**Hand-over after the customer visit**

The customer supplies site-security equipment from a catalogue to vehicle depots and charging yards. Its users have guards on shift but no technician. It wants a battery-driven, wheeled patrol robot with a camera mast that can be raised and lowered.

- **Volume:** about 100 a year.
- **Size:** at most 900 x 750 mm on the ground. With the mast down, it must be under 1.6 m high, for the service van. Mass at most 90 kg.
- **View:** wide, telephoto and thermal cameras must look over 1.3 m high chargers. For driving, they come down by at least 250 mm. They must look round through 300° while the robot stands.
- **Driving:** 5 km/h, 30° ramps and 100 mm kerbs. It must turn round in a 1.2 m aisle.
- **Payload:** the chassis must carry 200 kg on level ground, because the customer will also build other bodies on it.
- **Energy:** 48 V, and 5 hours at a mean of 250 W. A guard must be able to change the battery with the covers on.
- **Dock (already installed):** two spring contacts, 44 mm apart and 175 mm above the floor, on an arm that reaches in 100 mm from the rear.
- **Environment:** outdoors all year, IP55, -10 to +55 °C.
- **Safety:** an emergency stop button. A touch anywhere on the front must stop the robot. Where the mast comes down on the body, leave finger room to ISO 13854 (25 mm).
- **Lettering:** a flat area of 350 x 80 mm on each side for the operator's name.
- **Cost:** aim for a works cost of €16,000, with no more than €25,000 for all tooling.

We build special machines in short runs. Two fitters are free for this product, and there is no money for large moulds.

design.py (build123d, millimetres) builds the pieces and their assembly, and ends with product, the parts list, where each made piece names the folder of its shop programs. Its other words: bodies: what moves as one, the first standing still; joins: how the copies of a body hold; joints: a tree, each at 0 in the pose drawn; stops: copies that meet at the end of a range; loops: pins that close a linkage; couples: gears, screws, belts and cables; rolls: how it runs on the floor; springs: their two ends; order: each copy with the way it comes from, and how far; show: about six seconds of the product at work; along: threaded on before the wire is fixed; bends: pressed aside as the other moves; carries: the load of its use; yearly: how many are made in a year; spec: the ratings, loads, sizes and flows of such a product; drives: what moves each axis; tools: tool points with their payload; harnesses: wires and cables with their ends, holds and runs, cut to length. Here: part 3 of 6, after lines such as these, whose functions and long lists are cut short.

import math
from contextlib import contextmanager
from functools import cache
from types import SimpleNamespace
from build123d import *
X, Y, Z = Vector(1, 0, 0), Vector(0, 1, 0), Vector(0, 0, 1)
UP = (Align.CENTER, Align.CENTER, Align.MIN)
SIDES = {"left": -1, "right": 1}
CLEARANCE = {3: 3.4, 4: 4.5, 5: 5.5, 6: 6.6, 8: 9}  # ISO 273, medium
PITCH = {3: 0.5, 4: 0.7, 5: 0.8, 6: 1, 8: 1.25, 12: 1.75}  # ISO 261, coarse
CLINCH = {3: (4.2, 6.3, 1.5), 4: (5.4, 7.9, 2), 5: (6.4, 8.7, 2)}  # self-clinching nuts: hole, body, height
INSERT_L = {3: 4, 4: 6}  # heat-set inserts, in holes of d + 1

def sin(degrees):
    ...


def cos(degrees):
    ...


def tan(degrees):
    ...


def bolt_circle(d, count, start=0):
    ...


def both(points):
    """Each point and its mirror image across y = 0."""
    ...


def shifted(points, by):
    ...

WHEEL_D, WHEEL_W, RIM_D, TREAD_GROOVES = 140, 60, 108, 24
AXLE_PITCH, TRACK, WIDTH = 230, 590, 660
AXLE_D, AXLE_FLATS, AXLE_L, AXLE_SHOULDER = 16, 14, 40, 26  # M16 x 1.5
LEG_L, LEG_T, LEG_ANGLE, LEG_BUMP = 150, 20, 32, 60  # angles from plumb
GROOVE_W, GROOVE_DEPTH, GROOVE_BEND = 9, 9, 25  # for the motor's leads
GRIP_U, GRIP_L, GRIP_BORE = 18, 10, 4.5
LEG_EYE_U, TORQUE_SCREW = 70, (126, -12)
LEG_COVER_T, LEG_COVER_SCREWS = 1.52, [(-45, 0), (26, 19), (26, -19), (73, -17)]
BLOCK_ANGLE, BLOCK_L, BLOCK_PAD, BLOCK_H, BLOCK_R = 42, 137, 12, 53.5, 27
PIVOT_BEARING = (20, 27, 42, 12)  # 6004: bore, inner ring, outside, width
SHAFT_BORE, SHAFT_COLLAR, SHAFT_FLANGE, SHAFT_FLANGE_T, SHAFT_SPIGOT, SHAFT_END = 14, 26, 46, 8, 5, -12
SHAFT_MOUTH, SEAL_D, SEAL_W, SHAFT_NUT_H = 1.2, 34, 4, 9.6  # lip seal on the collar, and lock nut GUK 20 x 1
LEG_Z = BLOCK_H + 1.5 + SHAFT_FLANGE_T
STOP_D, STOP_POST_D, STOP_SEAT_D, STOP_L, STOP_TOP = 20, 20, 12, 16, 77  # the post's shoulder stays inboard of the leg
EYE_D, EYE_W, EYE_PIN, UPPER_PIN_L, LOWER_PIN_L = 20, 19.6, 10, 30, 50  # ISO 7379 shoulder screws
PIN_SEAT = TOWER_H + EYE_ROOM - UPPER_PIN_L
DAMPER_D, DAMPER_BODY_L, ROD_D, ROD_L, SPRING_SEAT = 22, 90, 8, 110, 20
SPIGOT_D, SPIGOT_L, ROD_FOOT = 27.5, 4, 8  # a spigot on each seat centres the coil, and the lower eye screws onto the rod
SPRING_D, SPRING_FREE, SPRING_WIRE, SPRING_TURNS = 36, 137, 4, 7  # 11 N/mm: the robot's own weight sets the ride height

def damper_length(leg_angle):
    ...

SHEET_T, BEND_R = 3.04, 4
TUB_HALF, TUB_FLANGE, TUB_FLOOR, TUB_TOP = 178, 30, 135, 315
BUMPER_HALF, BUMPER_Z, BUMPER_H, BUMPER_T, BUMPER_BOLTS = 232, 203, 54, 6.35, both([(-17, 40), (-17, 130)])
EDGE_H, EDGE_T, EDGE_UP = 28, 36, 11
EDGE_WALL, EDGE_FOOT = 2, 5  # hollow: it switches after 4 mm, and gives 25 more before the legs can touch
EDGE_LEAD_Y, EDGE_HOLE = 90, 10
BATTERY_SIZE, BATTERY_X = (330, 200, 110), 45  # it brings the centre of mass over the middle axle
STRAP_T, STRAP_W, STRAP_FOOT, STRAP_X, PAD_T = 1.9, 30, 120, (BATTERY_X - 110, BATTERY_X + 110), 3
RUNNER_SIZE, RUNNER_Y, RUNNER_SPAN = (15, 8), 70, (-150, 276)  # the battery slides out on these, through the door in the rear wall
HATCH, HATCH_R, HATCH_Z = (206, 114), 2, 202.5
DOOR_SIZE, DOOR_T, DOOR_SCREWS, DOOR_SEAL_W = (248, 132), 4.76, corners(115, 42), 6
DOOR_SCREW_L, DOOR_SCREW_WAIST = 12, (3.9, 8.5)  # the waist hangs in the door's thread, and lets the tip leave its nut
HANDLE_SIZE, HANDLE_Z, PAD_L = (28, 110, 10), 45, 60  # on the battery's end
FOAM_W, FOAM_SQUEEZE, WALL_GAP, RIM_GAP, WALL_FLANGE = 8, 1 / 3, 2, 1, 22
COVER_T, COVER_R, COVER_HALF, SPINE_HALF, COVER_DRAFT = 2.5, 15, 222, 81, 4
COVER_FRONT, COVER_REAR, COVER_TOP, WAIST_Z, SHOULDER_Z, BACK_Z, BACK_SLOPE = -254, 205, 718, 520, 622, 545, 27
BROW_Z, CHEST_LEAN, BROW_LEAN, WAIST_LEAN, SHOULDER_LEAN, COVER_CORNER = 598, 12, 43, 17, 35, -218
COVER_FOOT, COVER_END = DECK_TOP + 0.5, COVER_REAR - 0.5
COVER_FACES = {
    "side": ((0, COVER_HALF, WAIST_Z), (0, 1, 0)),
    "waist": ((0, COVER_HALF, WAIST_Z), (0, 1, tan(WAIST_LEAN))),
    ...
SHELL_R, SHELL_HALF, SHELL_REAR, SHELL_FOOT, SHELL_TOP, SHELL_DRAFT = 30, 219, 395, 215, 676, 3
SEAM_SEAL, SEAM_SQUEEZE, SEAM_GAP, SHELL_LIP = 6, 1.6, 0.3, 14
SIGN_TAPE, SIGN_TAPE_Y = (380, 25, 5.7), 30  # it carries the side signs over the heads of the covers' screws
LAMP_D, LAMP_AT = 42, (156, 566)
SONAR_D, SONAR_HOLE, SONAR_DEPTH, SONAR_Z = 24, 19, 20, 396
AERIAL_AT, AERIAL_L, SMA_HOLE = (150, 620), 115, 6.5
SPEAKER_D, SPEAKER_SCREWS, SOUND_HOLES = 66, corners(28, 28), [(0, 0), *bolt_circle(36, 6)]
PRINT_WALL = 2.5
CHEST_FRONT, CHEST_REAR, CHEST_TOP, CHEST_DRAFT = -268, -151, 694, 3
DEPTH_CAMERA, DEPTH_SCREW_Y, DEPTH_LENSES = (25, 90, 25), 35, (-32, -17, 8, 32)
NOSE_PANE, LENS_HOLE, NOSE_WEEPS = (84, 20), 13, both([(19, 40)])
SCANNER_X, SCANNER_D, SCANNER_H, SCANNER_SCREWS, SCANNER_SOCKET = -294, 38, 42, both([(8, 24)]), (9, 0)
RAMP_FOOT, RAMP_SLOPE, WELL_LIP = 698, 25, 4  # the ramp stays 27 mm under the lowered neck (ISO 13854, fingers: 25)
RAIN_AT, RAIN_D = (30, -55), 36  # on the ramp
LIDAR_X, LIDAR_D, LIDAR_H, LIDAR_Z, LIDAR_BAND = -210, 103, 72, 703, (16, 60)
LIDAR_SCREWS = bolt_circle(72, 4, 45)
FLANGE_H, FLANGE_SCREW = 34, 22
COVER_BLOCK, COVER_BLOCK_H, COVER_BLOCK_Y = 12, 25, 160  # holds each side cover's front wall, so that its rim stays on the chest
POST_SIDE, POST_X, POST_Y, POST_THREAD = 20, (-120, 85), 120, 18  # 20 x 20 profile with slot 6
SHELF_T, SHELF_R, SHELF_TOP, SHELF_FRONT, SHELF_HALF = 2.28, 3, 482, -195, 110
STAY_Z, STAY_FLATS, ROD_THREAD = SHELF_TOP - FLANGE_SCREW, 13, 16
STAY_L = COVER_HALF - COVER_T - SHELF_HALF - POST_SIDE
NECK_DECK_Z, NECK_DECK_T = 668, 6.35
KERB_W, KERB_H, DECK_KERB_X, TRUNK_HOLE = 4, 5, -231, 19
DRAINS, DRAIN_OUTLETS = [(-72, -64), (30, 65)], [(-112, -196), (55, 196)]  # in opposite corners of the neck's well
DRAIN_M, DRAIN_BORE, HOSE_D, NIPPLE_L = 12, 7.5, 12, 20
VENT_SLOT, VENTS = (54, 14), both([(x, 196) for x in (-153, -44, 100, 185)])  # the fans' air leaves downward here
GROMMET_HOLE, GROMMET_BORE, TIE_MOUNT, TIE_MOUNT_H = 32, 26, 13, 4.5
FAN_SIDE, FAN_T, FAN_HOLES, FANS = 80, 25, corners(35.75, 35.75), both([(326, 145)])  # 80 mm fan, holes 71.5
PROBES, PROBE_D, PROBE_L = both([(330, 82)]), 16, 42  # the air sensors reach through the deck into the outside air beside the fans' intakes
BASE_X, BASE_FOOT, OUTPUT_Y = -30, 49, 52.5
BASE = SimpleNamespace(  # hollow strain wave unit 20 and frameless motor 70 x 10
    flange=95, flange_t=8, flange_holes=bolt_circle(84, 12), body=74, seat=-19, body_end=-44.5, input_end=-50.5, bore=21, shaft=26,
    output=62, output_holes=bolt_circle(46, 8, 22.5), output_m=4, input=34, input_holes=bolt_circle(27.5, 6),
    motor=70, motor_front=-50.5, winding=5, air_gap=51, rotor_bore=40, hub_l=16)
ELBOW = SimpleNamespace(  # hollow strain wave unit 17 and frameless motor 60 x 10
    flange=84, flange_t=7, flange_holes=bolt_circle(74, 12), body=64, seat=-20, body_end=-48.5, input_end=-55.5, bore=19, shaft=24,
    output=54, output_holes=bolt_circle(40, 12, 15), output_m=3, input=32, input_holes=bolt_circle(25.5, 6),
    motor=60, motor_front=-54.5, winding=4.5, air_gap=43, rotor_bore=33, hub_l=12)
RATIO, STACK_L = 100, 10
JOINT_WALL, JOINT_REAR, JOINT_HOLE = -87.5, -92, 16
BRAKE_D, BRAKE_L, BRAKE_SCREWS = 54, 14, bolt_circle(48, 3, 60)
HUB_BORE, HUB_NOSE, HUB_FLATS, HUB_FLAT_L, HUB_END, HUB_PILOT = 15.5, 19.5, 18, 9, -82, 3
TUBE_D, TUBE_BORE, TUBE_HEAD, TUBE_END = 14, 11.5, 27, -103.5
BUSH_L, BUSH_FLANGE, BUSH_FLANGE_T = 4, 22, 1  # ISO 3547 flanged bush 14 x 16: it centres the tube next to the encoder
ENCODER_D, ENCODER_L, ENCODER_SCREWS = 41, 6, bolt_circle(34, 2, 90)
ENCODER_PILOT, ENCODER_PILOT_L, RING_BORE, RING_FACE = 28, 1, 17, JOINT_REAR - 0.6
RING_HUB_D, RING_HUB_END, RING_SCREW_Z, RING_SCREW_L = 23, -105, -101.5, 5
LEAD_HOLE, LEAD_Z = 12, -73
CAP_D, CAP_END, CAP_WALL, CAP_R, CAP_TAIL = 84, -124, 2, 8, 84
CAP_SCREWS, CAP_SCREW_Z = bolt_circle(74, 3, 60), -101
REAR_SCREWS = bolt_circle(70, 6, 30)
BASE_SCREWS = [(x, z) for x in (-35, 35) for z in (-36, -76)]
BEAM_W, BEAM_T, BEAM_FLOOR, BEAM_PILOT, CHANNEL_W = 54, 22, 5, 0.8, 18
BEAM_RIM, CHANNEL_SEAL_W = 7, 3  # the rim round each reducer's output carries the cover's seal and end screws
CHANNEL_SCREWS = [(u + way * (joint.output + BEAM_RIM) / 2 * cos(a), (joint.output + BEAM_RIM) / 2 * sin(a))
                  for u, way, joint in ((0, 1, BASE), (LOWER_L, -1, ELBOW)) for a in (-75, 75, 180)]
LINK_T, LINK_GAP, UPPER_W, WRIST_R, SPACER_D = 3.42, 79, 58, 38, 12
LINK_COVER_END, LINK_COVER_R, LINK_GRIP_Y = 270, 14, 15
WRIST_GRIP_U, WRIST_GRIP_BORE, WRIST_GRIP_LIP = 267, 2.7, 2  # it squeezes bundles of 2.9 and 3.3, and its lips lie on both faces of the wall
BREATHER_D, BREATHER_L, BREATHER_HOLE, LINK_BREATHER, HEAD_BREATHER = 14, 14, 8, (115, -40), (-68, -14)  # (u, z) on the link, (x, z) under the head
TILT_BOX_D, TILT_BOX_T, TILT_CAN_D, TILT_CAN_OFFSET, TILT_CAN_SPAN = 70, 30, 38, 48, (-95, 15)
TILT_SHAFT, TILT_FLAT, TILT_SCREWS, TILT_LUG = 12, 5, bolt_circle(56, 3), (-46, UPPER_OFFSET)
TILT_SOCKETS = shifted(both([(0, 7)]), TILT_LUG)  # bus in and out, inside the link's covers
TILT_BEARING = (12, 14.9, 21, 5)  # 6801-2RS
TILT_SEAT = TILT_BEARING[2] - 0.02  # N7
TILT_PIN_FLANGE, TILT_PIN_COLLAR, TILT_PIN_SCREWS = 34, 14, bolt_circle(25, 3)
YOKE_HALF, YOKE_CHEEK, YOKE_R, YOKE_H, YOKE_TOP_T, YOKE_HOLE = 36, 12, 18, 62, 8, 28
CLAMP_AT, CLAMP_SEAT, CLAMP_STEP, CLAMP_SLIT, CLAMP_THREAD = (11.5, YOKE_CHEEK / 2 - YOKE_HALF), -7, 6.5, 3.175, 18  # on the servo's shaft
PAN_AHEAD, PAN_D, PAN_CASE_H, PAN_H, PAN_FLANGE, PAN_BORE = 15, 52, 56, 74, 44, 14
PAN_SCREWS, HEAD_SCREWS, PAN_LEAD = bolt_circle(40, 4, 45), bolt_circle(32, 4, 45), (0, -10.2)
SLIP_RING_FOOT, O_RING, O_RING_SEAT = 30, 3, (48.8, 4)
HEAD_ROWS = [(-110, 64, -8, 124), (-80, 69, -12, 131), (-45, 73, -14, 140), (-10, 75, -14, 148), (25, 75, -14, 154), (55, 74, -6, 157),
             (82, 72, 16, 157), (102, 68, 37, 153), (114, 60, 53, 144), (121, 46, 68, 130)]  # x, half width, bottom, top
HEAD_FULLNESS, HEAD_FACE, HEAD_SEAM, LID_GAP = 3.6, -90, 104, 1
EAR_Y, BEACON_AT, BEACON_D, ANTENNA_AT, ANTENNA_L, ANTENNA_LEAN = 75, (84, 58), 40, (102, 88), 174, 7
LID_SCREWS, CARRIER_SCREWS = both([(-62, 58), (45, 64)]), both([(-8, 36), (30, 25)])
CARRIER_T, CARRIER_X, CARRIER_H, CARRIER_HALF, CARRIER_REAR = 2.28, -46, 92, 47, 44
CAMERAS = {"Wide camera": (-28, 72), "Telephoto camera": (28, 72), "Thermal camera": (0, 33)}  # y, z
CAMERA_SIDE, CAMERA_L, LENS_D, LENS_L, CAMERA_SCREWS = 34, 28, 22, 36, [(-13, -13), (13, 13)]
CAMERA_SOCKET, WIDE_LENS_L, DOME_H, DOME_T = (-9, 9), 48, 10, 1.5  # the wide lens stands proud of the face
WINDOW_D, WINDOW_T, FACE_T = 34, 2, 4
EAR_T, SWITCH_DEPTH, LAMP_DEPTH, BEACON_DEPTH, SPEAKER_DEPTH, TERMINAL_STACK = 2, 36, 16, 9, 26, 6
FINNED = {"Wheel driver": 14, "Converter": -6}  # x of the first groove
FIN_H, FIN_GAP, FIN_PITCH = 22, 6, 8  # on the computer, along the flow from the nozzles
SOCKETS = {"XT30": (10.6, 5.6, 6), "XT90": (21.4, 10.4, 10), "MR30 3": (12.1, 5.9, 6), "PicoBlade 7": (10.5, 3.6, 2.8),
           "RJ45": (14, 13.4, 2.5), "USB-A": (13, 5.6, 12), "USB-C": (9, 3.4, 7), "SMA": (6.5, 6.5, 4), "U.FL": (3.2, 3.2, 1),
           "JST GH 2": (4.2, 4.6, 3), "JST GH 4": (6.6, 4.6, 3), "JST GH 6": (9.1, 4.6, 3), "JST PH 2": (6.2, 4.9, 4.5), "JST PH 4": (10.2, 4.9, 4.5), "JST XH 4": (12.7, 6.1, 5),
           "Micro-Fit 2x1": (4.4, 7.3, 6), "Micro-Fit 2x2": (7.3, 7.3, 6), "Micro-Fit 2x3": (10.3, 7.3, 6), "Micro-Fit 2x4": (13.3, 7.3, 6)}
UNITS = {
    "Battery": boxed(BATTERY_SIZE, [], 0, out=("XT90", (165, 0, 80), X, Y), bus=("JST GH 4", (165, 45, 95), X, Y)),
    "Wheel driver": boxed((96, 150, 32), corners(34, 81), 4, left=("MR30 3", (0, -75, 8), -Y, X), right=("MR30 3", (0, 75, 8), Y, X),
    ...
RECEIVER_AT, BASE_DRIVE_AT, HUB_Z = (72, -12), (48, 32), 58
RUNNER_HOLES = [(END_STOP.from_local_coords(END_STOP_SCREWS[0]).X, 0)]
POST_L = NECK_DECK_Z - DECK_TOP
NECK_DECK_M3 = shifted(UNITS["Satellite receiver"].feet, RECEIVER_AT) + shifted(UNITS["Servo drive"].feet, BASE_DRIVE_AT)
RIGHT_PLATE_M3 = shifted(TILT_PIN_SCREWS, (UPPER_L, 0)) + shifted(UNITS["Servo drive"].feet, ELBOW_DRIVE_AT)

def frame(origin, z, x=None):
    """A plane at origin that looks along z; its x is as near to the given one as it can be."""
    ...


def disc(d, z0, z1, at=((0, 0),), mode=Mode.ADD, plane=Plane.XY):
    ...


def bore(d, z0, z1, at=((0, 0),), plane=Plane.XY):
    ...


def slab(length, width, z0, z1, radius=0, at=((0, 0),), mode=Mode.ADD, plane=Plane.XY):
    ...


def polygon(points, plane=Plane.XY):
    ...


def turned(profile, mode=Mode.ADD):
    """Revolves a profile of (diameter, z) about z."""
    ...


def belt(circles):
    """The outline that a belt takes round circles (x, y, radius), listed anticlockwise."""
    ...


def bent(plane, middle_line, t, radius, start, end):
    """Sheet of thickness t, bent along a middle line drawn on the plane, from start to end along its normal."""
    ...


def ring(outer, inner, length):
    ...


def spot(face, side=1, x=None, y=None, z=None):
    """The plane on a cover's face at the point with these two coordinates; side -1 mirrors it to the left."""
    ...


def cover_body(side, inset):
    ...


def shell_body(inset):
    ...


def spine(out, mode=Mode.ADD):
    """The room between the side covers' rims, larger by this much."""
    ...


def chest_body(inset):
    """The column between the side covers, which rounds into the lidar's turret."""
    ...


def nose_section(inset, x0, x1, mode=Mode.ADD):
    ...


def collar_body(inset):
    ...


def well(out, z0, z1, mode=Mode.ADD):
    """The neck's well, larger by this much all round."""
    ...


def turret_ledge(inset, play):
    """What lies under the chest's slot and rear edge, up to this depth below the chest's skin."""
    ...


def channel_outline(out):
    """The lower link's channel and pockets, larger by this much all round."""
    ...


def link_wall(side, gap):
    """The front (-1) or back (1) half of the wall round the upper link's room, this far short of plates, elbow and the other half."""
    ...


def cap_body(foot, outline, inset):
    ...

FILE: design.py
def make_yoke():
    with BuildPart() as yoke:
        with BuildSketch(Plane.XZ):
            add(belt([(0, 0, YOKE_R), (PAN_D / 2 - PAN_AHEAD - 2, YOKE_H - 2, 2), (2 - PAN_D / 2 - PAN_AHEAD, YOKE_H - 2, 2)]))
        extrude(amount=YOKE_HALF, both=True)
        slab(4 * PAN_D, 2 * (YOKE_HALF - YOKE_CHEEK), -YOKE_R, YOKE_H - YOKE_TOP_T, mode=Mode.SUBTRACT)
        bore(TILT_SHAFT, 0, YOKE_HALF, plane=Plane.XZ)
        bore(TILT_BEARING[2] - 3, -YOKE_HALF, 0, plane=Plane.XZ)
        bore(TILT_SEAT, -YOKE_HALF, TILT_BEARING[3] - YOKE_HALF, plane=Plane.XZ)
        bore(YOKE_HOLE, YOKE_H - YOKE_TOP_T, YOKE_H, [(-PAN_AHEAD, 0)])
        bore(CLEARANCE[3], YOKE_H - YOKE_TOP_T, YOKE_H, shifted(PAN_SCREWS, (-PAN_AHEAD, 0)))
        bore(6, -YOKE_R, 0, [(0, CLAMP_AT[1])])  # the set screw clocks the servo's flat, and the clamp carries the torque
        slab(2 * YOKE_R, YOKE_CHEEK, -CLAMP_SLIT / 2, CLAMP_SLIT / 2, 0, [(YOKE_R, CLAMP_AT[1])], Mode.SUBTRACT)
        slab(2 * YOKE_R, YOKE_CHEEK, -YOKE_R, CLAMP_SEAT, 0, [(CLAMP_STEP + YOKE_R, CLAMP_AT[1])], Mode.SUBTRACT)
        bore(CLEARANCE[5], CLAMP_SEAT, 0, [CLAMP_AT])
        bore(5, 0, CLAMP_THREAD, [CLAMP_AT])
    return yoke.part


def make_tilt_pin():
    collar, seat = YOKE_HALF - LINK_GAP / 2 - LINK_T, TILT_BEARING[0] - 0.02
    tip = collar - TILT_BEARING[3] - 1
    with BuildPart() as pin:
        turned([(0, tip), (seat - 1, tip), (seat, tip + 0.5), (seat, collar), (TILT_PIN_COLLAR, collar), (TILT_PIN_COLLAR, 0), (TILT_PIN_FLANGE, 0),
                (TILT_PIN_FLANGE, 3.5), (TILT_PIN_FLANGE - 1, 4), (0, 4)])
        bore(CLEARANCE[3], 0, 4, TILT_PIN_SCREWS)
    return pin.part


# ---- Head ----

@cache
def head_body(inset):
    def full(value):
        return math.copysign(abs(value) ** (2 / HEAD_FULLNESS), value)

    with BuildPart() as body:
        for k, (x, *row) in enumerate(HEAD_ROWS):
            before, after = HEAD_ROWS[max(k - 1, 0)], HEAD_ROWS[min(k + 1, len(HEAD_ROWS) - 1)]
            skin = [inset * math.hypot(1, (b - a) / (after[0] - before[0])) for a, b in zip(before[1:], after[1:])]
            half, low, high = row[0] - skin[0], row[1] + skin[1], row[2] - skin[2]
            with BuildSketch(Plane.YZ.offset(x)):
                with BuildLine():
                    Spline([(half * full(cos(a)), (low + high + (high - low) * full(sin(a))) / 2) for a in range(-81, 279, 18)], periodic=True)
                make_face()
        loft()
        if inset:
            split(bisect_by=Plane.YZ.offset(HEAD_ROWS[-1][0] - inset), keep=Keep.BOTTOM)
    return body.part


def ears(inset):
    with BuildSketch(Plane.XZ) as outline:
        add(belt([(*BEACON_AT, BEACON_D / 2 + 2 - inset), (*ANTENNA_AT, 11 - inset)]))
    return outline.sketch


def make_head_shell():
    with BuildPart() as shell:
        add(head_body(0))
        extrude(ears(0), EAR_Y, both=True)
        with BuildPart(mode=Mode.SUBTRACT):
            add(head_body(PRINT_WALL))
            extrude(ears(PRINT_WALL), EAR_Y - PRINT_WALL, both=True)
            split(bisect_by=Plane.YZ.offset(HEAD_FACE + FACE_T))
            slab(10, 30, HEAD_SEAM - 9, HEAD_SEAM + 1, 4, [(x, y + math.copysign(10, y)) for x, y in LID_SCREWS], Mode.SUBTRACT)  # lugs for the lid
            bore(9, -20, 0, CARRIER_SCREWS)  # bosses under the carrier
            bore(O_RING_SEAT[0] + 2 * PRINT_WALL, -20, 0)
        split(bisect_by=Plane.YZ.offset(HEAD_FACE))
        split(bisect_by=Plane.XY.offset(HEAD_SEAM), keep=Keep.BOTTOM)
        bore(PAN_FLANGE + 1, -20, 0)
        bore(O_RING_SEAT[0], -O_RING_SEAT[1], 0)  # the carrier closes the groove
        x, z = HEAD_BREATHER
        disc(BREATHER_D + 2, z, z + 5, [(x, 0)])
        bore(BREATHER_HOLE, z, 0, [(x, 0)])
        bore(4, -6, 0, CARRIER_SCREWS)
        bore(4, HEAD_SEAM - 6, HEAD_SEAM, LID_SCREWS)
        bore(WINDOW_D + 0.4, HEAD_FACE, HEAD_FACE + WINDOW_T, list(CAMERAS.values()), Plane.YZ)
        bore(WINDOW_D - 6, HEAD_FACE, HEAD_FACE + FACE_T, list(CAMERAS.values()), Plane.YZ)
        bore(12.4, -EAR_Y, EAR_Y, [BEACON_AT], Plane.XZ)
        bore(SMA_HOLE, -EAR_Y, EAR_Y, [ANTENNA_AT], Plane.XZ)
    return shell.part


def make_head_lid():
    with BuildPart() as lid:
        add(head_body(0))
        with BuildPart(mode=Mode.SUBTRACT):
            add(head_body(PRINT_WALL))
            slab(FACE_T, 200, 0, 200, 0, [(HEAD_FACE + FACE_T / 2, 0)], Mode.SUBTRACT)  # brow under the visor
            bore(10, 0, 200, LID_SCREWS)
        split(bisect_by=Plane.XY.offset(HEAD_SEAM))
        split(bisect_by=frame((HEAD_FACE - 3, 0, HEAD_SEAM), (1, 0, 1.4)))
        split(bisect_by=Plane.YZ.offset(HEAD_ROWS[0][0] + 1))
        with BuildPart(mode=Mode.SUBTRACT):  # the bosses seat, and the rim squeezes the seal
            slab(WIDTH, WIDTH, HEAD_SEAM, HEAD_SEAM + LID_GAP)
            bore(10.4, 0, 200, LID_SCREWS)
        bore(3.6, HEAD_SEAM, 200, LID_SCREWS)
        bore(6.4, HEAD_SEAM + 4, 200, LID_SCREWS)
    return lid.part


def make_camera_carrier():
    middle = CARRIER_T / 2
    with BuildPart() as carrier:
        bent(Plane.XZ, [(CARRIER_X + middle, CARRIER_H), (CARRIER_X + middle, middle), (CARRIER_REAR + middle, middle), (CARRIER_REAR + middle, HUB_Z + 10)],
             CARRIER_T, SHELF_R, -CARRIER_HALF, CARRIER_HALF)
        bore(PAN_BORE + 4, 0, CARRIER_T)
        bore(CLEARANCE[3], 0, CARRIER_T, HEAD_SCREWS)
        bore(3.8, 0, CARRIER_T, CARRIER_SCREWS)
        bore(18, 0, CARRIER_REAR + CARRIER_T, [(0, HUB_Z + UNITS["Camera hub"].ports["trunk"][1][0])], Plane.YZ)
        bore(LENS_D + 1, CARRIER_X, 0, list(CAMERAS.values()), Plane.YZ)
        bore(CLEARANCE[3], CARRIER_X, 0, [p for at in CAMERAS.values() for p in shifted(CAMERA_SCREWS, at)], Plane.YZ)
        bore(CLINCH[3][0], 0, CARRIER_REAR + CARRIER_T, [(y, HUB_Z) for _, y in UNITS["Camera hub"].feet], Plane.YZ)
    return carrier.part


# ---- Bought parts ----

SCREW_HEADS = {"ISO4762": {3: (5.5, 3, 2.5), 4: (7, 4, 3), 5: (8.5, 5, 4), 6: (10, 6, 5), 8: (13, 8, 6)},
               "ISO7380": {3: (5.7, 1.65, 2), 4: (7.6, 2.2, 2.5), 5: (9.5, 2.75, 3), 6: (10.5, 3.3, 4)}}  # across, high, key


def hexagon(across_flats, z0, z1, mode=Mode.ADD):
    with BuildSketch(Plane.XY.offset(z0)) as outline:
        RegularPolygon(across_flats / 2, 6, major_radius=False)
    extrude(outline.sketch, z1 - z0, mode=mode)


def make_screw(standard, m, length):
    head, high, key = SCREW_HEADS[standard][m]
    crown = [(head, 0.9 * high), (0.9 * head, high)] if standard == "ISO4762" else [(head, 0.2 * high), (0.8 * head, 0.65 * high), (0.48 * head, high)]
    with BuildPart() as screw:
        turned([(0, -length), (m, -length), (m, 0), (head, 0), *crown, (0, high)])
        hexagon(key, 0.4 * high, high, Mode.SUBTRACT)
    return screw.part


def make_door_screw():
    head, high, key = SCREW_HEADS["ISO7380"][5]
    waist, end = DOOR_SCREW_WAIST
    with BuildPart() as screw:
        turned([(0, -DOOR_SCREW_L), (5, -DOOR_SCREW_L), (5, -end), (waist, -end), (waist, 0), (head, 0), (head, 0.2 * high), (0.8 * head, 0.65 * high), (0.48 * head, high), (0, high)])
        hexagon(key, 0.4 * high, high, Mode.SUBTRACT)
    return screw.part


def make_tapping_screw():
    with BuildPart() as screw:
        turned([(0, -13), (0.6, -13), (2.9, -10.7), (2.9, 0), (5.5, 0), (5.5, 1.4), (3.6, 2.4), (0, 2.4)])
        slab(3, 0.7, 1, 2.4, mode=Mode.SUBTRACT)
        slab(0.7, 3, 1, 2.4, mode=Mode.SUBTRACT)
    return screw.part


def make_set_screw(m, length):
    with BuildPart() as screw:
        turned([(0, -length), (0.8 * m, -length), (m, 0.1 * m - length), (m, 0), (0, 0)])
        hexagon(m / 2, -length / 3, 0, Mode.SUBTRACT)
    return screw.part


def make_shoulder_screw(length):
    with BuildPart() as screw:
        turned([(0, -length - 13), (8, -length - 13), (8, -length), (EYE_PIN - 0.03, -length), (EYE_PIN - 0.03, 0), (16, 0), (16, 6.4), (14.8, 7), (0, 7)])
        hexagon(5, 3, 7, Mode.SUBTRACT)
    return screw.part


def make_nut(m, across_flats, high, collar=0):
    with BuildPart() as nut:
        hexagon(across_flats, 0, high)
        if collar:
            disc(0.9 * across_flats, high, high + collar)
        bore(m, 0, high + collar)
    return nut.part


def make_slotted_nut(m, d, high):
    with BuildPart() as nut:
        disc(d, 0, high)
        bore(m, 0, high)
        slab(4, 4, 0, high, 0, bolt_circle(d, 4), Mode.SUBTRACT)
    return nut.part


def make_shaft_nut():
    with BuildPart() as nut:
        add(make_slotted_nut(PIVOT_BEARING[0], 32, 6.6))
        turned([(PIVOT_BEARING[0], 6.6), (27, 6.6), (27, SHAFT_NUT_H), (PIVOT_BEARING[0], SHAFT_NUT_H)])  # holds the nylon ring
        turned([(26, 0), (34, 0), (34, 2)], Mode.SUBTRACT)
    return nut.part


def make_pivot_seal():
    with BuildPart() as seal:  # the lip looks outward, and is drawn as it sits on the shaft
        turned([(SEAL_D - 0.6, 0), (SEAL_D, 0.4), (SEAL_D, SEAL_W), (SEAL_D - 2.4, SEAL_W), (SEAL_D - 2.4, 1.2), (SHAFT_COLLAR + 3, 1.2), (SHAFT_COLLAR + 1.4, SEAL_W - 0.4),
                (SHAFT_COLLAR, SEAL_W - 1), (SHAFT_COLLAR + 1.6, 0)])
    return seal.part


def make_clinch_nut(m):
    shank, body, high = CLINCH[m]
    with BuildPart() as nut:
        turned([(m, -0.9), (shank, -0.9), (shank, 0), (body, 0), (body, high), (m, high)])
    return nut.part


def make_insert(m):
    with BuildPart() as insert:
        turned([(m, 0), (m, -INSERT_L[m]), (m + 1, -INSERT_L[m]), (m + 1, 0)])
    return insert.part


def make_edge_grommet():
    tip = -SHEET_T - BUMPER_T
    with BuildPart() as grommet:
        turned([(3, 2), (3, tip), (EDGE_HOLE - 1, tip), (EDGE_HOLE, tip + 1), (EDGE_HOLE, 0), (EDGE_HOLE + 4, 0), (EDGE_HOLE + 4, 2)])
    return grommet.part


def make_drain_valve():
    with BuildPart() as valve:  # its lips open under a few millimetres of water
        turned([(0, 5), (4, 5), (8, 1.5), (EDGE_HOLE + 4, 1.5), (EDGE_HOLE + 4, 0), (EDGE_HOLE, 0), (EDGE_HOLE, -SHEET_T), (6, -SHEET_T), (6, 1), (0, 4)])
    return valve.part


def make_breather():
    with BuildPart() as vent:
        turned([(4, -4), (BREATHER_HOLE - 0.2, -4), (BREATHER_HOLE - 0.2, 0), (BREATHER_D, 0), (BREATHER_D, BREATHER_L - 2), (BREATHER_D - 4, BREATHER_L), (0, BREATHER_L),
                (0, BREATHER_L - 3), (4, BREATHER_L - 3)])
    return vent.part


def make_o_ring():
    with BuildPart() as seal:
        Torus((PAN_FLANGE + O_RING) / 2, O_RING / 2)
    return seal.part


def foam(gap):
    """The free thickness of the foam that fills a gap; it is drawn so, into what squeezes it."""
    return gap / (1 - FOAM_SQUEEZE)


def make_battery_pad():
    with BuildPart() as pad:
        slab(STRAP_W, PAD_L, 0, foam(PAD_T))
        chamfer(pad.edges().filter_by(Axis.Y).group_by(Axis.Z)[-1], PAD_T)  # leads the battery in
    return pad.part


def make_door_seal():
    with BuildPart() as seal:
        for out, mode in ((0.5 + DOOR_SEAL_W, Mode.ADD), (0.5, Mode.SUBTRACT)):
            slab(*(side + 2 * out for side in HATCH), 0, foam(WALL_GAP), HATCH_R + out, mode=mode)
    return seal.part


def make_wall_seal():
    with BuildPart() as seal:
        slab(FOAM_W, 2 * (TUB_HALF - SHEET_T), 0, foam(WALL_GAP))
    return seal.part


def make_well_seal():
    with BuildPart() as seal:
        well(CAP_WALL, 0, foam(RIM_GAP))
        well(-WELL_LIP, 0, foam(RIM_GAP), Mode.SUBTRACT)
    return seal.part


def make_turret_seal():
    with BuildPart() as seal:
        add(turret_ledge(COVER_T + WALL_GAP - foam(WALL_GAP), -0.5))
        add(chest_body(COVER_T + WALL_GAP), mode=Mode.SUBTRACT)
    return seal.part


def make_channel_seal():
    with BuildPart() as seal:
        extrude(channel_outline(CHANNEL_SEAL_W), foam(RIM_GAP))
        extrude(channel_outline(0), foam(RIM_GAP), mode=Mode.SUBTRACT)
    return seal.part


def make_nose_seal():
    rim = CHEST_FRONT - RIM_GAP
    with BuildPart() as seal:
        nose_section(0, rim, rim + foam(RIM_GAP))
        nose_section(PRINT_WALL, rim, rim + foam(RIM_GAP), Mode.SUBTRACT)
    return seal.part


RIM_SQUEEZE = foam(RIM_GAP) - RIM_GAP


def link_seal(side):
    with BuildPart() as seal:
        add(link_wall(side, -RIM_SQUEEZE))
        add(link_wall(side, RIM_GAP), mode=Mode.SUBTRACT)
    return seal.part

def cap_seal(foot, outline, end):
    """It lies on a cap's rim."""
    with BuildPart() as seal:
        add(cap_body(foot + RIM_SQUEEZE, outline, 0))
        add(cap_body(0, outline, CAP_WALL), mode=Mode.SUBTRACT)
        slab(2 * (end - RIM_GAP), WIDTH, CAP_END, foot - RIM_GAP, mode=Mode.SUBTRACT)
        split(bisect_by=Plane.YZ.offset(end + RIM_SQUEEZE), keep=Keep.BOTTOM)
    return seal.part


def make_head_seal():
    seam = Plane.XY.offset(HEAD_SEAM)
    outer, inner = (section(head_body(inset), seam) for inset in (0, PRINT_WALL))
    with BuildPart() as seal:
        extrude(outer, foam(LID_GAP), dir=Z)
        split(bisect_by=Plane.YZ.offset(HEAD_FACE))
        with BuildPart(mode=Mode.SUBTRACT):
            extrude(inner, foam(LID_GAP), dir=Z)
            split(bisect_by=Plane.YZ.offset(HEAD_FACE + FACE_T))
    return seal.part


def cover_seal(side):
    """Stuck inside a side cover's rim; it presses on chest and collar."""
    tip = -SEAM_GAP - SEAM_SQUEEZE
    with BuildPart() as seal:
        add(cover_body(side, COVER_T))
        add(cover_body(side, COVER_T + SEAM_SEAL), mode=Mode.SUBTRACT)
        split(bisect_by=frame((0, 0, 0), side * Y))
        with BuildPart(mode=Mode.INTERSECT):
            spine(tip + SEAM_SEAL)
            spine(tip, Mode.SUBTRACT)
        split(bisect_by=Plane.YZ.offset(spot(COVER_FACES["back"], y=SPINE_HALF, z=SHELL_TOP + 20).origin.X), keep=Keep.BOTTOM)
    return seal.part


def make_left_cover_seal():
    return cover_seal(-1)


def make_right_cover_seal():
    return cover_seal(1)


def make_shell_seal():
    """Stuck inside the white shell's rim; it presses on the covers' seam flanges, and above them its lip lies on the backs of covers and collar."""
    top = COVER_REAR - (COVER_TOP - BACK_Z) * tan(BACK_SLOPE)
    rim = [(COVER_REAR, COVER_FOOT), (COVER_REAR, BACK_Z), (top, COVER_TOP)]
    band = [(x + SEAM_SEAL, z) for x, z in rim] + [(x - SHELL_LIP, z) for x, z in rim[::-1]]
    with BuildPart() as seal:  # foot and bent lip as one solid
        add(shell_body(COVER_T))
        add(shell_body(COVER_T + SEAM_SEAL), mode=Mode.SUBTRACT)
        extrude(polygon(band, Plane.XZ), WIDTH, both=True, mode=Mode.INTERSECT)
        add(collar_body(SEAM_SQUEEZE), mode=Mode.SUBTRACT)
        for side in SIDES.values():
            with BuildPart(mode=Mode.SUBTRACT):
                add(cover_body(side, SEAM_SQUEEZE))
                split(bisect_by=frame((0, side * (SPINE_HALF - SEAM_SEAL), 0), side * Y))
                split(bisect_by=Plane.YZ.offset(COVER_END - SEAM_SQUEEZE), keep=Keep.BOTTOM)
    return seal.part


def make_sign_tape():
    length, width, t = SIGN_TAPE
    with BuildPart() as tape:
        slab(length, width, 0, t)
    return tape.part


def make_deck_kerb():
    with BuildPart() as kerb:
        slab(KERB_W, 2 * (TUB_HALF + 20), 0, KERB_H)
    return kerb.part


def make_drain_nipple():
    with BuildPart() as nipple:
        hexagon(19, 0, 6)
        turned([(0, -6), (DRAIN_M, -6), (DRAIN_M, 0), (HOSE_D + 6, 0), (HOSE_D + 6, NIPPLE_L), (0, NIPPLE_L)])
        bore(DRAIN_BORE, -6, NIPPLE_L)
    return nipple.part


def make_vent_mesh():
    with BuildPart() as mesh:  # drawn without its openings
        slab(*(side + 8 for side in VENT_SLOT), 0, 0.5, 3)
    return mesh.part


def make_grommet(t):
    lip = GROMMET_HOLE + 4
    with BuildPart() as grommet:
        turned([(GROMMET_BORE, 2), (GROMMET_BORE, -t - 2), (GROMMET_HOLE - 1, -t - 2), (lip - 1, -t), (GROMMET_HOLE, -t), (GROMMET_HOLE, 0), (lip, 0), (lip, 2)])
    return grommet.part


WHEEL_IN = TRACK / 2 - WHEEL_W / 2 - TUB_HALF - LEG_Z - LEG_T  # from the leg's outer face
WHEEL_OUT = WHEEL_IN + WHEEL_W


def make_hub_motor_axle():
    with BuildPart() as axle:
        turned([(0, -AXLE_L), (AXLE_D, -AXLE_L), (AXLE_D, 0), (AXLE_SHOULDER, 0), (AXLE_SHOULDER, WHEEL_IN + 11), (RIM_D - 18, WHEEL_IN + 11),
                (RIM_D - 18, WHEEL_OUT - 13), (17, WHEEL_OUT - 13), (17, WHEEL_OUT - 3), (0, WHEEL_OUT - 3)])
        slab(AXLE_D, 4, -AXLE_L, -LEG_T + 2, 0, both([(0, AXLE_FLATS / 2 + 2)]), Mode.SUBTRACT)
    return axle.part


def make_hub_motor_shell():
    inner, outer, cap = WHEEL_IN + 1, WHEEL_OUT - 2, WHEEL_OUT + (WIDTH - TRACK - WHEEL_W) / 2
    with BuildPart() as shell:
        turned([(AXLE_SHOULDER + 0.1, inner), (RIM_D, inner), (RIM_D, outer), (RIM_D - 8, outer + 1), (RIM_D - 26, outer + 1), (60, cap - 3), (44, cap - 3), (38, cap), (0, cap),
                (0, WHEEL_OUT - 2.8), (17.1, WHEEL_OUT - 2.8), (17.1, WHEEL_OUT - 12.8), (RIM_D - 17, WHEEL_OUT - 12.8), (RIM_D - 17, WHEEL_IN + 10.8),
                (AXLE_SHOULDER + 0.1, WHEEL_IN + 10.8)])
        bore(7, outer - 1, cap, bolt_circle(RIM_D - 17, 6))  # sunk screws of the side cover
        hexagon(5, cap - 4, cap, Mode.SUBTRACT)  # the screw that releases the brake by hand
    return shell.part


def make_tyre():
    with BuildPart() as tyre:
        with BuildSketch(Plane.XZ) as section:
            with Locations((RIM_D / 2, WHEEL_IN)):
                Rectangle((WHEEL_D - RIM_D) / 2, WHEEL_W, align=Align.MIN)
            fillet(section.vertices().group_by(Axis.X)[-1], 14)
        revolve(axis=Axis.Z)
        with Locations((0, 0, WHEEL_IN), (0, 0, WHEEL_OUT)):
            with PolarLocations(WHEEL_D / 2, TREAD_GROOVES):
                Box(7, 3, WHEEL_W - 12, mode=Mode.SUBTRACT)
    return tyre.part


def damper_end(profile):
    """An eye about x, a spring seat with its spigot, and what follows them along z."""
    tip = SPRING_SEAT + SPIGOT_L
    with BuildPart() as end:
        disc(EYE_D, -EYE_W / 2, EYE_W / 2, plane=Plane.YZ)
        turned([(0, 6), (13, 6), (13, SPRING_SEAT - 6), (SPRING_D, SPRING_SEAT - 3), (SPRING_D, SPRING_SEAT), (SPIGOT_D, SPRING_SEAT), (SPIGOT_D, tip - 1),
                (SPIGOT_D - 1, tip), *profile])
        bore(EYE_PIN + 0.05, -EYE_W, EYE_W, plane=Plane.YZ)
    return end.part


def make_damper_body():
    bottom = damper_length(LEG_BUMP) - ROD_L
    return damper_end([(DAMPER_D, SPRING_SEAT + SPIGOT_L), (DAMPER_D, DAMPER_BODY_L), (ROD_D + 0.1, DAMPER_BODY_L), (ROD_D + 0.1, bottom), (0, bottom)])


def make_damper_rod():
    with BuildPart() as rod:
        turned([(0, ROD_FOOT), (ROD_D - 1.5, ROD_FOOT), (ROD_D, ROD_FOOT + 0.75), (ROD_D, ROD_L), (0, ROD_L)])
        slab(ROD_D, 2, SPRING_SEAT + SPIGOT_L + 1, SPRING_SEAT + SPIGOT_L + 7, 0, both([(0, 4.5)]), Mode.SUBTRACT)  # for a spanner of 7
    return rod.part


def make_damper_eye():
    with BuildPart() as eye:
        add(damper_end([(SPIGOT_D - 3, SPRING_SEAT + SPIGOT_L), (STOP_D + 1, SPRING_SEAT), (0, SPRING_SEAT)]))
        bore(ROD_D, ROD_FOOT - 1, SPRING_SEAT)
    return eye.part


def socket(plug, mouth, out, row):
    wide, high, deep = SOCKETS[plug]
    slab(wide, high, -deep, 0, mode=Mode.SUBTRACT, plane=frame(mouth, out, row))
    if plug == "XT90":
        disc(4.5, -deep, 0, [(-5.5, 0), (5.5, 0)], plane=frame(mouth, out, row))


def make_unit(name):
    """A cased unit with its mounting ears and sockets."""
    unit = UNITS[name]
    length, width, height = unit.size
    with BuildPart() as case:
        slab(length, width, 0, height, 3)
        if unit.feet:
            slab(3 * unit.m + 2, 3 * unit.m + 2, 0, EAR_T, 1, unit.feet)
            bore(CLEARANCE[unit.m], 0, EAR_T, unit.feet)
        if name in FINNED:
            slab(4, width, height - 8, height, 0, [(x, 0) for x in range(FINNED[name], length // 2 - 6, 8)], Mode.SUBTRACT)
        if name == "Computer":
            slab(length, FIN_GAP, height - FIN_H, height, 0, both([(0, y) for y in range(FIN_PITCH // 2, width // 2 - FIN_GAP, FIN_PITCH)]), Mode.SUBTRACT)
        for port in unit.ports.values():
            socket(*port)
    return case.part


def make_battery():
    (reach, width, bar), end = HANDLE_SIZE, BATTERY_SIZE[0] / 2
    with BuildPart() as battery:
        for inset, mode in ((0, Mode.ADD), (bar - 2, Mode.SUBTRACT)):
            slab(2 * (reach - inset), width - 2 * inset, HANDLE_Z - bar / 2, HANDLE_Z + bar / 2, bar + 2 - inset, [(end, 0)], mode)
        add(make_unit("Battery"))
    return battery.part


def make_air_sensor(name):
    with BuildPart() as sensor:
        add(make_unit(name))
        disc(PROBE_D, -PROBE_L, 0)
        with Locations((0, 0, 10 - PROBE_L)):
            with PolarLocations(PROBE_D / 2, 8):
                Box(4, 2, 14, mode=Mode.SUBTRACT)  # the air reaches the element through these slots
    return sensor.part


def make_cable_grip():
    with BuildPart() as grip:
        Box(GRIP_L, GROOVE_W, GROOVE_DEPTH)
        bore(GRIP_BORE, -GRIP_L, GRIP_L, plane=Plane.YZ)
    return grip.part


def make_wrist_grip():
    wall, lip = LINK_COVER_END - WRIST_GRIP_U, 2 * WRIST_GRIP_LIP
    with BuildPart() as grip:
        Box(GRIP_L, GROOVE_W, GROOVE_DEPTH)
        for start in (wall - CAP_WALL - WRIST_GRIP_LIP, wall):
            slab(GROOVE_W + lip, GROOVE_DEPTH + lip, start, start + WRIST_GRIP_LIP, WRIST_GRIP_LIP, plane=Plane.YZ)
        bore(WRIST_GRIP_BORE, -GRIP_L, GRIP_L, plane=Plane.YZ)
    return grip.part


def make_tie_mount():
    with BuildPart() as saddle:
        slab(TIE_MOUNT, TIE_MOUNT, 0, 1.5, 2)
        slab(9, 6, 0, TIE_MOUNT_H, 1)
        slab(4, 6, 1.5, TIE_MOUNT_H - 1.2, mode=Mode.SUBTRACT)
    return saddle.part


def panel_fitting(head, m, depth):
    """A head on z = 0, and a threaded barrel behind it."""
    turned([(0, -depth), (m, -depth), (m, 0), *head, (0, head[-1][1])])


def make_fuse_holder():
    with BuildPart() as holder:  # the fuse comes out with the screw cap
        panel_fitting([(30, 0), (30, 4), (24, 4), (24, 20), (21, 22)], 22, SWITCH_DEPTH)
    return holder.part


def make_service_switch():
    with BuildPart() as switch:
        panel_fitting([(44, 0), (44, 8), (34, 12)], 22, SWITCH_DEPTH)
        slab(40, 10, 12, 28, 3)
    return switch.part


def make_stop_button():
    with BuildPart() as button:
        panel_fitting([(30, 0), (30, 8), (22, 9), (22, 16), (40, 18), (40, 25), (30, 30)], 22, SWITCH_DEPTH)
    return button.part


def make_push_button():
    with BuildPart() as button:
        panel_fitting([(26, 0), (26, 1.5), (23, 3), (18, 3), (18, 4)], 22, SWITCH_DEPTH)
    return button.part


def make_lamp():
    with BuildPart() as lamp:
        panel_fitting([(LAMP_D, 0), (LAMP_D, 9), (LAMP_D - 4, 11), (LAMP_D - 20, 13)], 22, LAMP_DEPTH)
    return lamp.part


def make_beacon():
    with BuildPart() as beacon:
        panel_fitting([(BEACON_D, 0), (BEACON_D, 14)], 12, BEACON_DEPTH)
        fillet(beacon.faces().sort_by(Axis.Z)[-1].edges(), 10)
    return beacon.part


def whip(length, d, direction):
    """An aerial on an SMA bulkhead, hinged to point along the direction."""
    with BuildPart() as aerial:
        panel_fitting([(d + 2, 0), (d + 2, d + 2), (d, d + 3)], 6.35, BEACON_DEPTH)
        with Locations(frame((0, 0, d / 2 + 2), direction)):
            Cone(d / 2, d / 3, length, align=UP)
    return aerial.part


def make_antenna():
    return whip(ANTENNA_L, 13, X)


def make_aerial():
    return whip(AERIAL_L, 9, (0, cos(BROW_LEAN), sin(BROW_LEAN)))


def make_ultrasonic_sensor():
    with BuildPart() as sensor:
        panel_fitting([(SONAR_D, 0), (SONAR_D, 1.5), (SONAR_D - 3, 3), (16, 3), (16, 2.4)], SONAR_HOLE - 0.4, SONAR_DEPTH)
        turned([(0, 0), (SONAR_HOLE + 0.6, 0), (SONAR_HOLE + 0.6, -COVER_T), (SONAR_HOLE + 1.6, -COVER_T), (SONAR_HOLE - 0.4, -COVER_T - 4), (0, -COVER_T - 4)])  # sleeve with its barb
        socket("JST PH 4", (0, 0, -SONAR_DEPTH), -Z, X)
    return sensor.part


def make_light(length, width, t):
    with BuildPart() as light:
        slab(length, width, 0, t, width / 3)
        fillet(light.faces().sort_by(Axis.Z)[-1].edges(), t / 2)
        socket("JST GH 2", (0, 0), -Z, X)
    return light.part


def make_safety_edge():
    with BuildPart() as edge:
        for wall, foot, mode in ((0, 0, Mode.ADD), (EDGE_WALL, EDGE_FOOT, Mode.SUBTRACT)):
            with BuildSketch(Plane.XZ) as profile:
                with Locations((0, foot)):
                    Rectangle(EDGE_H - 2 * wall, EDGE_T - wall - foot, align=(Align.CENTER, Align.MIN))
                fillet(profile.vertices().group_by(Axis.Y)[-1], EDGE_H / 2 - 1 - wall)
            extrude(amount=BUMPER_HALF - 5 - wall, both=True, mode=mode)
    return edge.part


def make_fan():
    with BuildPart() as fan:
        slab(FAN_SIDE, FAN_SIDE, 0, FAN_T, 4)
        bore(FAN_SIDE - 4, 0, FAN_T)
        disc(32, 0, FAN_T - 2)
        slab(FAN_SIDE - 2, 4, 0, 3)
        slab(4, FAN_SIDE - 2, 0, 3)
        with Locations((0, 0, 14)):
            with PolarLocations(25, 7):
                Box(22, 17, 1.2, rotation=(40, 0, 0))
        bore(CLEARANCE[4], 0, FAN_T, FAN_HOLES)
    return fan.part


def make_speaker():
    with BuildPart() as speaker:
        slab(SPEAKER_D, SPEAKER_D, 0, EAR_T, 5)
        turned([(0, 0), (62, 0), (62, 4), (36, 14), (40, 14), (40, SPEAKER_DEPTH), (0, SPEAKER_DEPTH)])
        turned([(0, 0), (56, 0), (18, 10), (0, 7)], Mode.SUBTRACT)
        bore(3.4, 0, EAR_T, SPEAKER_SCREWS)
    return speaker.part


def make_lidar_base():
    with BuildPart() as base:
        disc(LIDAR_D, 0, LIDAR_BAND[0])
        bore(5, 0, 12, LIDAR_SCREWS)
    return base.part


def make_lidar_window():
    with BuildPart() as window:
        turned([(0, LIDAR_BAND[0]), (LIDAR_D - 2, LIDAR_BAND[0]), (LIDAR_D - 7, LIDAR_BAND[1]), (0, LIDAR_BAND[1])])
    return window.part


def make_lidar_cap():
    with BuildPart() as cap:
        disc(LIDAR_D - 5, LIDAR_BAND[1], LIDAR_H)
        fillet(cap.faces().sort_by(Axis.Z)[-1].edges(), 6)
    return cap.part


def make_obstacle_lidar():
    with BuildPart() as scanner:
        turned([(0, -SCANNER_H), (SCANNER_D - 7, -SCANNER_H), (SCANNER_D - 3, 2 - SCANNER_H), (SCANNER_D - 3, -22), (SCANNER_D, -22), (SCANNER_D, 0), (0, 0)])
        extrude(belt([(*p, 5) for p in SCANNER_SCREWS]), 4, dir=-Z)
        bore(CLEARANCE[3], -4, 0, SCANNER_SCREWS)
        socket("JST GH 4", SCANNER_SOCKET, Z, Y)
    return scanner.part


def make_depth_camera():
    deep, wide, high = DEPTH_CAMERA
    with BuildPart() as camera:
        slab(wide, high, -deep / 2, deep / 2, 7, [(0, high / 2)], plane=Plane.YZ)
        bore(9, -deep / 2, 1 - deep / 2, [(y, high / 2) for y in DEPTH_LENSES], Plane.YZ)
        bore(3, 0, 6, both([(0, DEPTH_SCREW_Y)]))
        socket("USB-C", (deep / 2, 16, high / 2 + 5), X, Y)
    return camera.part


def make_microphone():
    with BuildPart() as microphone:
        slab(52, 12, 0, 8, 2)
        socket("JST GH 4", (0, 0, 8), Z, X)
    return microphone.part


def make_rain_sensor():
    with BuildPart() as sensor:
        panel_fitting([(RAIN_D, 0), (RAIN_D, 1), (RAIN_D - 2, 2)], 11, 6)
        socket("JST GH 4", (0, 0, -6), -Z, Y)
    return sensor.part


def make_camera(lens=LENS_L, hood=2):
    with BuildPart() as camera:
        slab(CAMERA_SIDE, CAMERA_SIDE, 0, CAMERA_L, 2)
        disc(LENS_D, -lens, 0)
        if hood:
            bore(LENS_D - 6, -lens, hood - lens)
        bore(3, 0, 8, CAMERA_SCREWS)
        socket("JST GH 6", (*CAMERA_SOCKET, CAMERA_L), Z, X)
    return camera.part


def make_window():
    with BuildPart() as window:
        disc(WINDOW_D, 0, WINDOW_T)
    return window.part


def make_nose_window():
    with BuildPart() as window:
        slab(*NOSE_PANE, 0, WINDOW_T, 8)
    return window.part


def make_glass_dome():
    rim, lip, tip = WINDOW_D / 2, WINDOW_D / 2 - 3, WINDOW_T - DOME_H
    with BuildPart() as dome:
        with BuildSketch(Plane.XZ):
            with BuildLine():
                TangentArc((0, tip), (lip + DOME_T, 0), tangent=(1, 0))
                Polyline((lip + DOME_T, 0), (rim, 0), (rim, WINDOW_T), (lip, WINDOW_T), (lip, 0))
                TangentArc((0, tip + DOME_T), (lip, 0), tangent=(1, 0))
                Line((0, tip), (0, tip + DOME_T))
            make_face()
        revolve(axis=Axis.Z)
    return dome.part


def make_reducer_housing(joint):
    with BuildPart() as case:
        disc(joint.body, joint.body_end, -1)
        chamfer(case.edges().filter_by(GeomType.CIRCLE), 0.8)
        disc(joint.flange, joint.seat, joint.seat + joint.flange_t)
        bore(3.5, joint.seat, 0, joint.flange_holes)
        bore(joint.output + 0.9, joint.seat + 2, 0)  # the output turns in here, on crossed rollers
        bore(joint.shaft + 0.9, joint.body_end, 0)
    return case.part


def make_reducer_output(joint):
    with BuildPart() as output:
        disc(joint.output, joint.seat + 2.3, 0)
        chamfer(output.edges().filter_by(GeomType.CIRCLE), 0.5)
        bore(joint.output_m, -2 * joint.output_m, 0, joint.output_holes)
        bore(joint.shaft + 5, -1, 0)  # seat of the shaft's seal
        bore(joint.shaft + 0.9, joint.seat, 0)
    return output.part


def make_reducer_input(joint):
    with BuildPart() as shaft:
        disc(joint.shaft, joint.input_end, 1)
        disc(joint.input, joint.input_end, joint.body_end - 0.4)
        bore(3, joint.input_end, joint.input_end + 4.5, joint.input_holes)
        bore(joint.bore, joint.input_end, 1)
    return shaft.part


def make_motor_stator(joint):
    with BuildPart() as stack:
        disc(joint.motor, joint.motor_front - STACK_L, joint.motor_front)
        bore(joint.air_gap, JOINT_REAR, 0)
        with Locations((0, 0, joint.motor_front - STACK_L / 2)):
            with PolarLocations(joint.air_gap / 2, 18):
                Box(2.4, 1.2, STACK_L, mode=Mode.SUBTRACT)  # slot mouths
    return stack.part


def make_motor_windings(joint):
    outer, inner, back = joint.motor - 4, joint.air_gap + 2.6, joint.motor_front - STACK_L
    with BuildPart() as windings:
        for root, tip in ((joint.motor_front, joint.motor_front + joint.winding), (back, back - joint.winding)):
            turned([(inner, root), (outer, root), (outer, (root + tip) / 2), (outer - 2, tip), (inner + 2, tip), (inner, (root + tip) / 2)])
            with Locations((0, 0, tip)):
                with PolarLocations((outer + inner) / 4, 18):
                    Box(outer - inner, 0.9, 1.5 * joint.winding, mode=Mode.SUBTRACT)  # between the coils
        turned([(inner, tip), (outer - 4, tip), (outer - 4, tip - 2), (inner, tip - 2)])  # Hall sensors' board
        slab(2, 8, LEAD_Z, tip - 1, 0, [(joint.motor / 2 - 5.5, 0)])  # the leads leave here
    return windings.part


def make_motor_rotor(joint):
    outer = joint.air_gap - 1.2
    with BuildPart() as rotor:
        disc(outer, joint.motor_front - STACK_L - 2, joint.motor_front + 2)
        bore(joint.rotor_bore, JOINT_REAR, 0)
        with Locations((0, 0, joint.motor_front - STACK_L / 2)):
            with PolarLocations(outer / 2, 20):
                Box(4, 0.5, STACK_L + 4, mode=Mode.SUBTRACT)  # between the magnets
    return rotor.part


def make_brake_body():
    face = JOINT_WALL + BRAKE_L
    with BuildPart() as body:
        turned([(26, JOINT_WALL), (BRAKE_D, JOINT_WALL), (BRAKE_D, face), (26, face), (26, face - 2), (43, face - 2), (43, face - 5.2), (26, face - 5.2)])
        bore(3, JOINT_WALL, JOINT_WALL + 7, BRAKE_SCREWS)
    return body.part


def make_brake_disc():
    face = JOINT_WALL + BRAKE_L
    with BuildPart() as rotor:
        disc(25, HUB_END, face - 0.5)
        disc(42, face - 5.1, face - 2.1)
        with BuildSketch(Plane.XY.offset(HUB_END)):
            Circle(HUB_NOSE / 2 + 0.03)
            Rectangle(2 * HUB_NOSE, HUB_FLATS + 0.06, mode=Mode.INTERSECT)
        extrude(amount=BRAKE_L, mode=Mode.SUBTRACT)
    return rotor.part


def make_encoder_reader():
    with BuildPart() as reader:
        disc(ENCODER_D, JOINT_REAR - ENCODER_L, JOINT_REAR)
        disc(ENCODER_PILOT - 0.03, JOINT_REAR, JOINT_REAR + ENCODER_PILOT_L - 0.2)
        bore(26, CAP_END, 0)
        bore(3.2, CAP_END, 0, ENCODER_SCREWS)
    return reader.part


def make_encoder_ring():
    with BuildPart() as magnet:
        disc(25, JOINT_REAR - ENCODER_L, RING_FACE)
        bore(RING_BORE, CAP_END, 0)
    return magnet.part


def make_tube_bush():
    with BuildPart() as bush:
        disc(BUSH_FLANGE, 0, BUSH_FLANGE_T)
        disc(JOINT_HOLE + 0.06, BUSH_FLANGE_T - BUSH_L, 0)
        bore(TUBE_D + 0.03, -BUSH_L, BUSH_L)
    return bush.part


def make_tilt_servo_case():
    can = Plane.YZ.shift_origin((0, TILT_CAN_OFFSET, -TILT_CAN_D / 2 - 1))
    with BuildPart() as case:
        disc(TILT_BOX_D, -TILT_BOX_T, 0)
        fillet(case.faces().sort_by(Axis.Z)[0].edges(), 6)
        slab(30, 36, -12, 0, 4, shifted([TILT_LUG], (5, 0)))  # closes the plate's slot, on sealant
        disc(TILT_CAN_D, TILT_CAN_SPAN[0], -24, plane=can)  # motor
        disc(TILT_CAN_D - 6, -24, TILT_CAN_SPAN[1], plane=can)  # worm
        slab(34, 24, -27, -8, 0, [(-4, TILT_BOX_D / 2)])
        bore(TILT_SHAFT + 0.1, -TILT_BOX_T, 0)
        bore(41, -22.2, -11.8)
        bore(4, -8, 0, TILT_SCREWS)
        for at in TILT_SOCKETS:
            socket("Micro-Fit 2x2", at, Z, Y)
    return case.part


def make_tilt_servo_shaft():
    tip = LINK_GAP / 2 + LINK_T - YOKE_HALF + YOKE_CHEEK
    with BuildPart() as shaft:
        disc(TILT_SHAFT - 0.02, -TILT_BOX_T - 3, tip)
        disc(20, -TILT_BOX_T - 3, -TILT_BOX_T - 0.3)
        disc(40, -22, -12)  # worm wheel
        slab(4, TILT_SHAFT, tip - YOKE_CHEEK, tip, 0, [(TILT_FLAT + 2, 0)], Mode.SUBTRACT)
    return shaft.part


def make_pan_servo_case():
    with BuildPart() as case:
        turned([(PAN_BORE, 0), (PAN_D - 2, 0), (PAN_D, 1), (PAN_D, PAN_CASE_H - 1), (PAN_D - 2, PAN_CASE_H), (30.1, PAN_CASE_H), (30.1, PAN_CASE_H - 7.9),
                (40.1, PAN_CASE_H - 7.9), (40.1, PAN_CASE_H - 16.1), (PAN_BORE, PAN_CASE_H - 16.1)])
        bore(3, 0, 9, PAN_SCREWS)
    return case.part


def make_pan_servo_flange():
    with BuildPart() as flange:
        turned([(PAN_BORE, PAN_CASE_H - 16), (40, PAN_CASE_H - 16), (40, PAN_CASE_H - 8), (30, PAN_CASE_H - 8), (30, PAN_CASE_H + 0.5), (PAN_FLANGE, PAN_CASE_H + 0.5),
                (PAN_FLANGE, PAN_H - 0.8), (PAN_FLANGE - 1, PAN_H), (PAN_BORE, PAN_H)])
        bore(3, PAN_H - 8, PAN_H, HEAD_SCREWS)
    return flange.part


def make_slip_ring_capsule():
    with BuildPart() as capsule:
        disc(PAN_BORE - 0.1, PAN_CASE_H - 16, PAN_H)
        bore(8.1, PAN_CASE_H - 16, PAN_H - 8)
    return capsule.part


def make_slip_ring_shaft():
    with BuildPart() as shaft:
        disc(PAN_BORE - 0.1, SLIP_RING_FOOT, PAN_CASE_H - 16.5)
        disc(8, SLIP_RING_FOOT, PAN_H - 8.2)
    return shaft.part


def make_inner_ring(inside, shoulder, outside, width):
    return ring(shoulder, inside, width)


def make_outer_ring(inside, shoulder, outside, width):
    return ring(outside, shoulder + 0.5, width)


# ---- The list of pieces ----

def thread(d, a, b, male=False, pitch=None):
    return {"male": male, "d": d, "pitch": pitch or PITCH[d], "from": list(a), "to": list(b)}


def tapped(d, points, z0, z1):
    return [thread(d, (*p, z0), (*p, z1)) for p in points]


def barrel(d, depth, pitch=1):
    return [thread(d, (0, 0, 0), (0, 0, -depth), True, pitch)]


def housing_threads(joint):
    return [*tapped(3, joint.flange_holes, joint.seat, joint.seat - 12), *tapped(3, ENCODER_SCREWS, JOINT_REAR, JOINT_WALL), *tapped(3, CAP_SCREWS, JOINT_REAR, JOINT_REAR + 12)]


def end_threads(d, length, depth):
    return tapped(d, [(0, 0)], 0, depth) + tapped(d, [(0, 0)], length, length - depth)


PIECES = {}


def made(material, finish, *names, **more):
    for name in names:
        PIECES[name] = {"folder": name.lower().replace(" ", "_"), "material": material, "finish": finish, **more}


def bought(name, sold_as, material, finish, grams, threads=None):  # a unit has its whole mass and the material of its case
    PIECES[name] = {"bought": sold_as, "material": material, "finish": finish, "grams": grams, **({"threads": threads} if threads else {})}


BILLET, SHEET, STAINLESS = "aluminium 6061-T6", "aluminium 5052-H32", "stainless steel 304"
BLACK, ANODISED, WHITE = "#1b1c21 paint", "#202226 anodised", "#eef0f4 paint"
made(SHEET, BLACK, "Tub", "Front wall", "Rear wall", "Deck")
made(SHEET, BLACK, "Battery door", threads=tapped(5, DOOR_SCREWS, 0, DOOR_T))
made(BILLET, "aluminium", "Battery prop", threads=tapped(5, [(0, 0)], 0, ROD_THREAD))
made(BILLET, BLACK, "Battery runner", threads=tapped(5, RUNNER_HOLES, RUNNER_SIZE[1], 0))
made(SHEET, ANODISED, "Leg cover", "Channel cover", "Camera carrier")
made(SHEET, "aluminium", "Shelf", "Battery strap", "Battery stop", "Chest bracket")
made(BILLET, ANODISED, "Lower link plate", "Upper link left plate", "Damper spacer")
made(BILLET, ANODISED, "Lower link", threads=tapped(3, CHANNEL_SCREWS, BEAM_T, BEAM_T - 10))
made(BILLET, "aluminium", "Encoder hub", threads=[thread(3, (RING_HUB_D / 2, 0, RING_SCREW_Z), (TUBE_D / 2, 0, RING_SCREW_Z))])
made(BILLET, "aluminium", "Base rotor hub", "Elbow rotor hub", "Cable tube", "Lidar pedestal", "Bearing spacer", "Bearing sleeve")
made(BILLET, ANODISED, "Leg", threads=tapped(5, [TORQUE_SCREW], 0, LEG_T) + tapped(3, LEG_COVER_SCREWS, LEG_T, LEG_T - 10))
made(BILLET, ANODISED, "Pivot block", threads=tapped(8, [(BLOCK_L, 0)], PIN_SEAT, 0))
made(BILLET, ANODISED, "Neck base", threads=housing_threads(BASE) + [thread(6, (BASE_FOOT, *p), (BASE_FOOT - 18, *p)) for p in BASE_SCREWS])
made(BILLET, ANODISED, "Elbow housing", threads=housing_threads(ELBOW) + tapped(4, REAR_SCREWS, JOINT_REAR, JOINT_REAR + 12))
made(BILLET, ANODISED, "Neck deck", threads=tapped(3, NECK_DECK_M3, 0, NECK_DECK_T) + tapped(DRAIN_M, DRAINS, 0, NECK_DECK_T))
made(BILLET, ANODISED, "Upper link right plate", threads=tapped(3, RIGHT_PLATE_M3, 0, LINK_T))
made(BILLET, ANODISED, "Link spacer", threads=end_threads(4, LINK_GAP, ROD_THREAD))
made(BILLET, "aluminium", "Cover stay", threads=end_threads(5, STAY_L, ROD_THREAD))
made(BILLET, "aluminium", "Cover block", threads=[*tapped(4, [(0, 0)], 0, COVER_BLOCK), thread(4, *((side * COVER_BLOCK / 2, 0, FLANGE_SCREW - SHEET_T) for side in (1, -1)))])
made(BILLET, ANODISED, "Yoke", threads=tapped(6, [(0, CLAMP_AT[1])], -YOKE_R, -TILT_SHAFT / 2) + tapped(5, [CLAMP_AT], CLAMP_SLIT / 2, CLAMP_THREAD))
made("aluminium 6063-T6", "aluminium", "Post", threads=end_threads(6, POST_L, POST_THREAD))
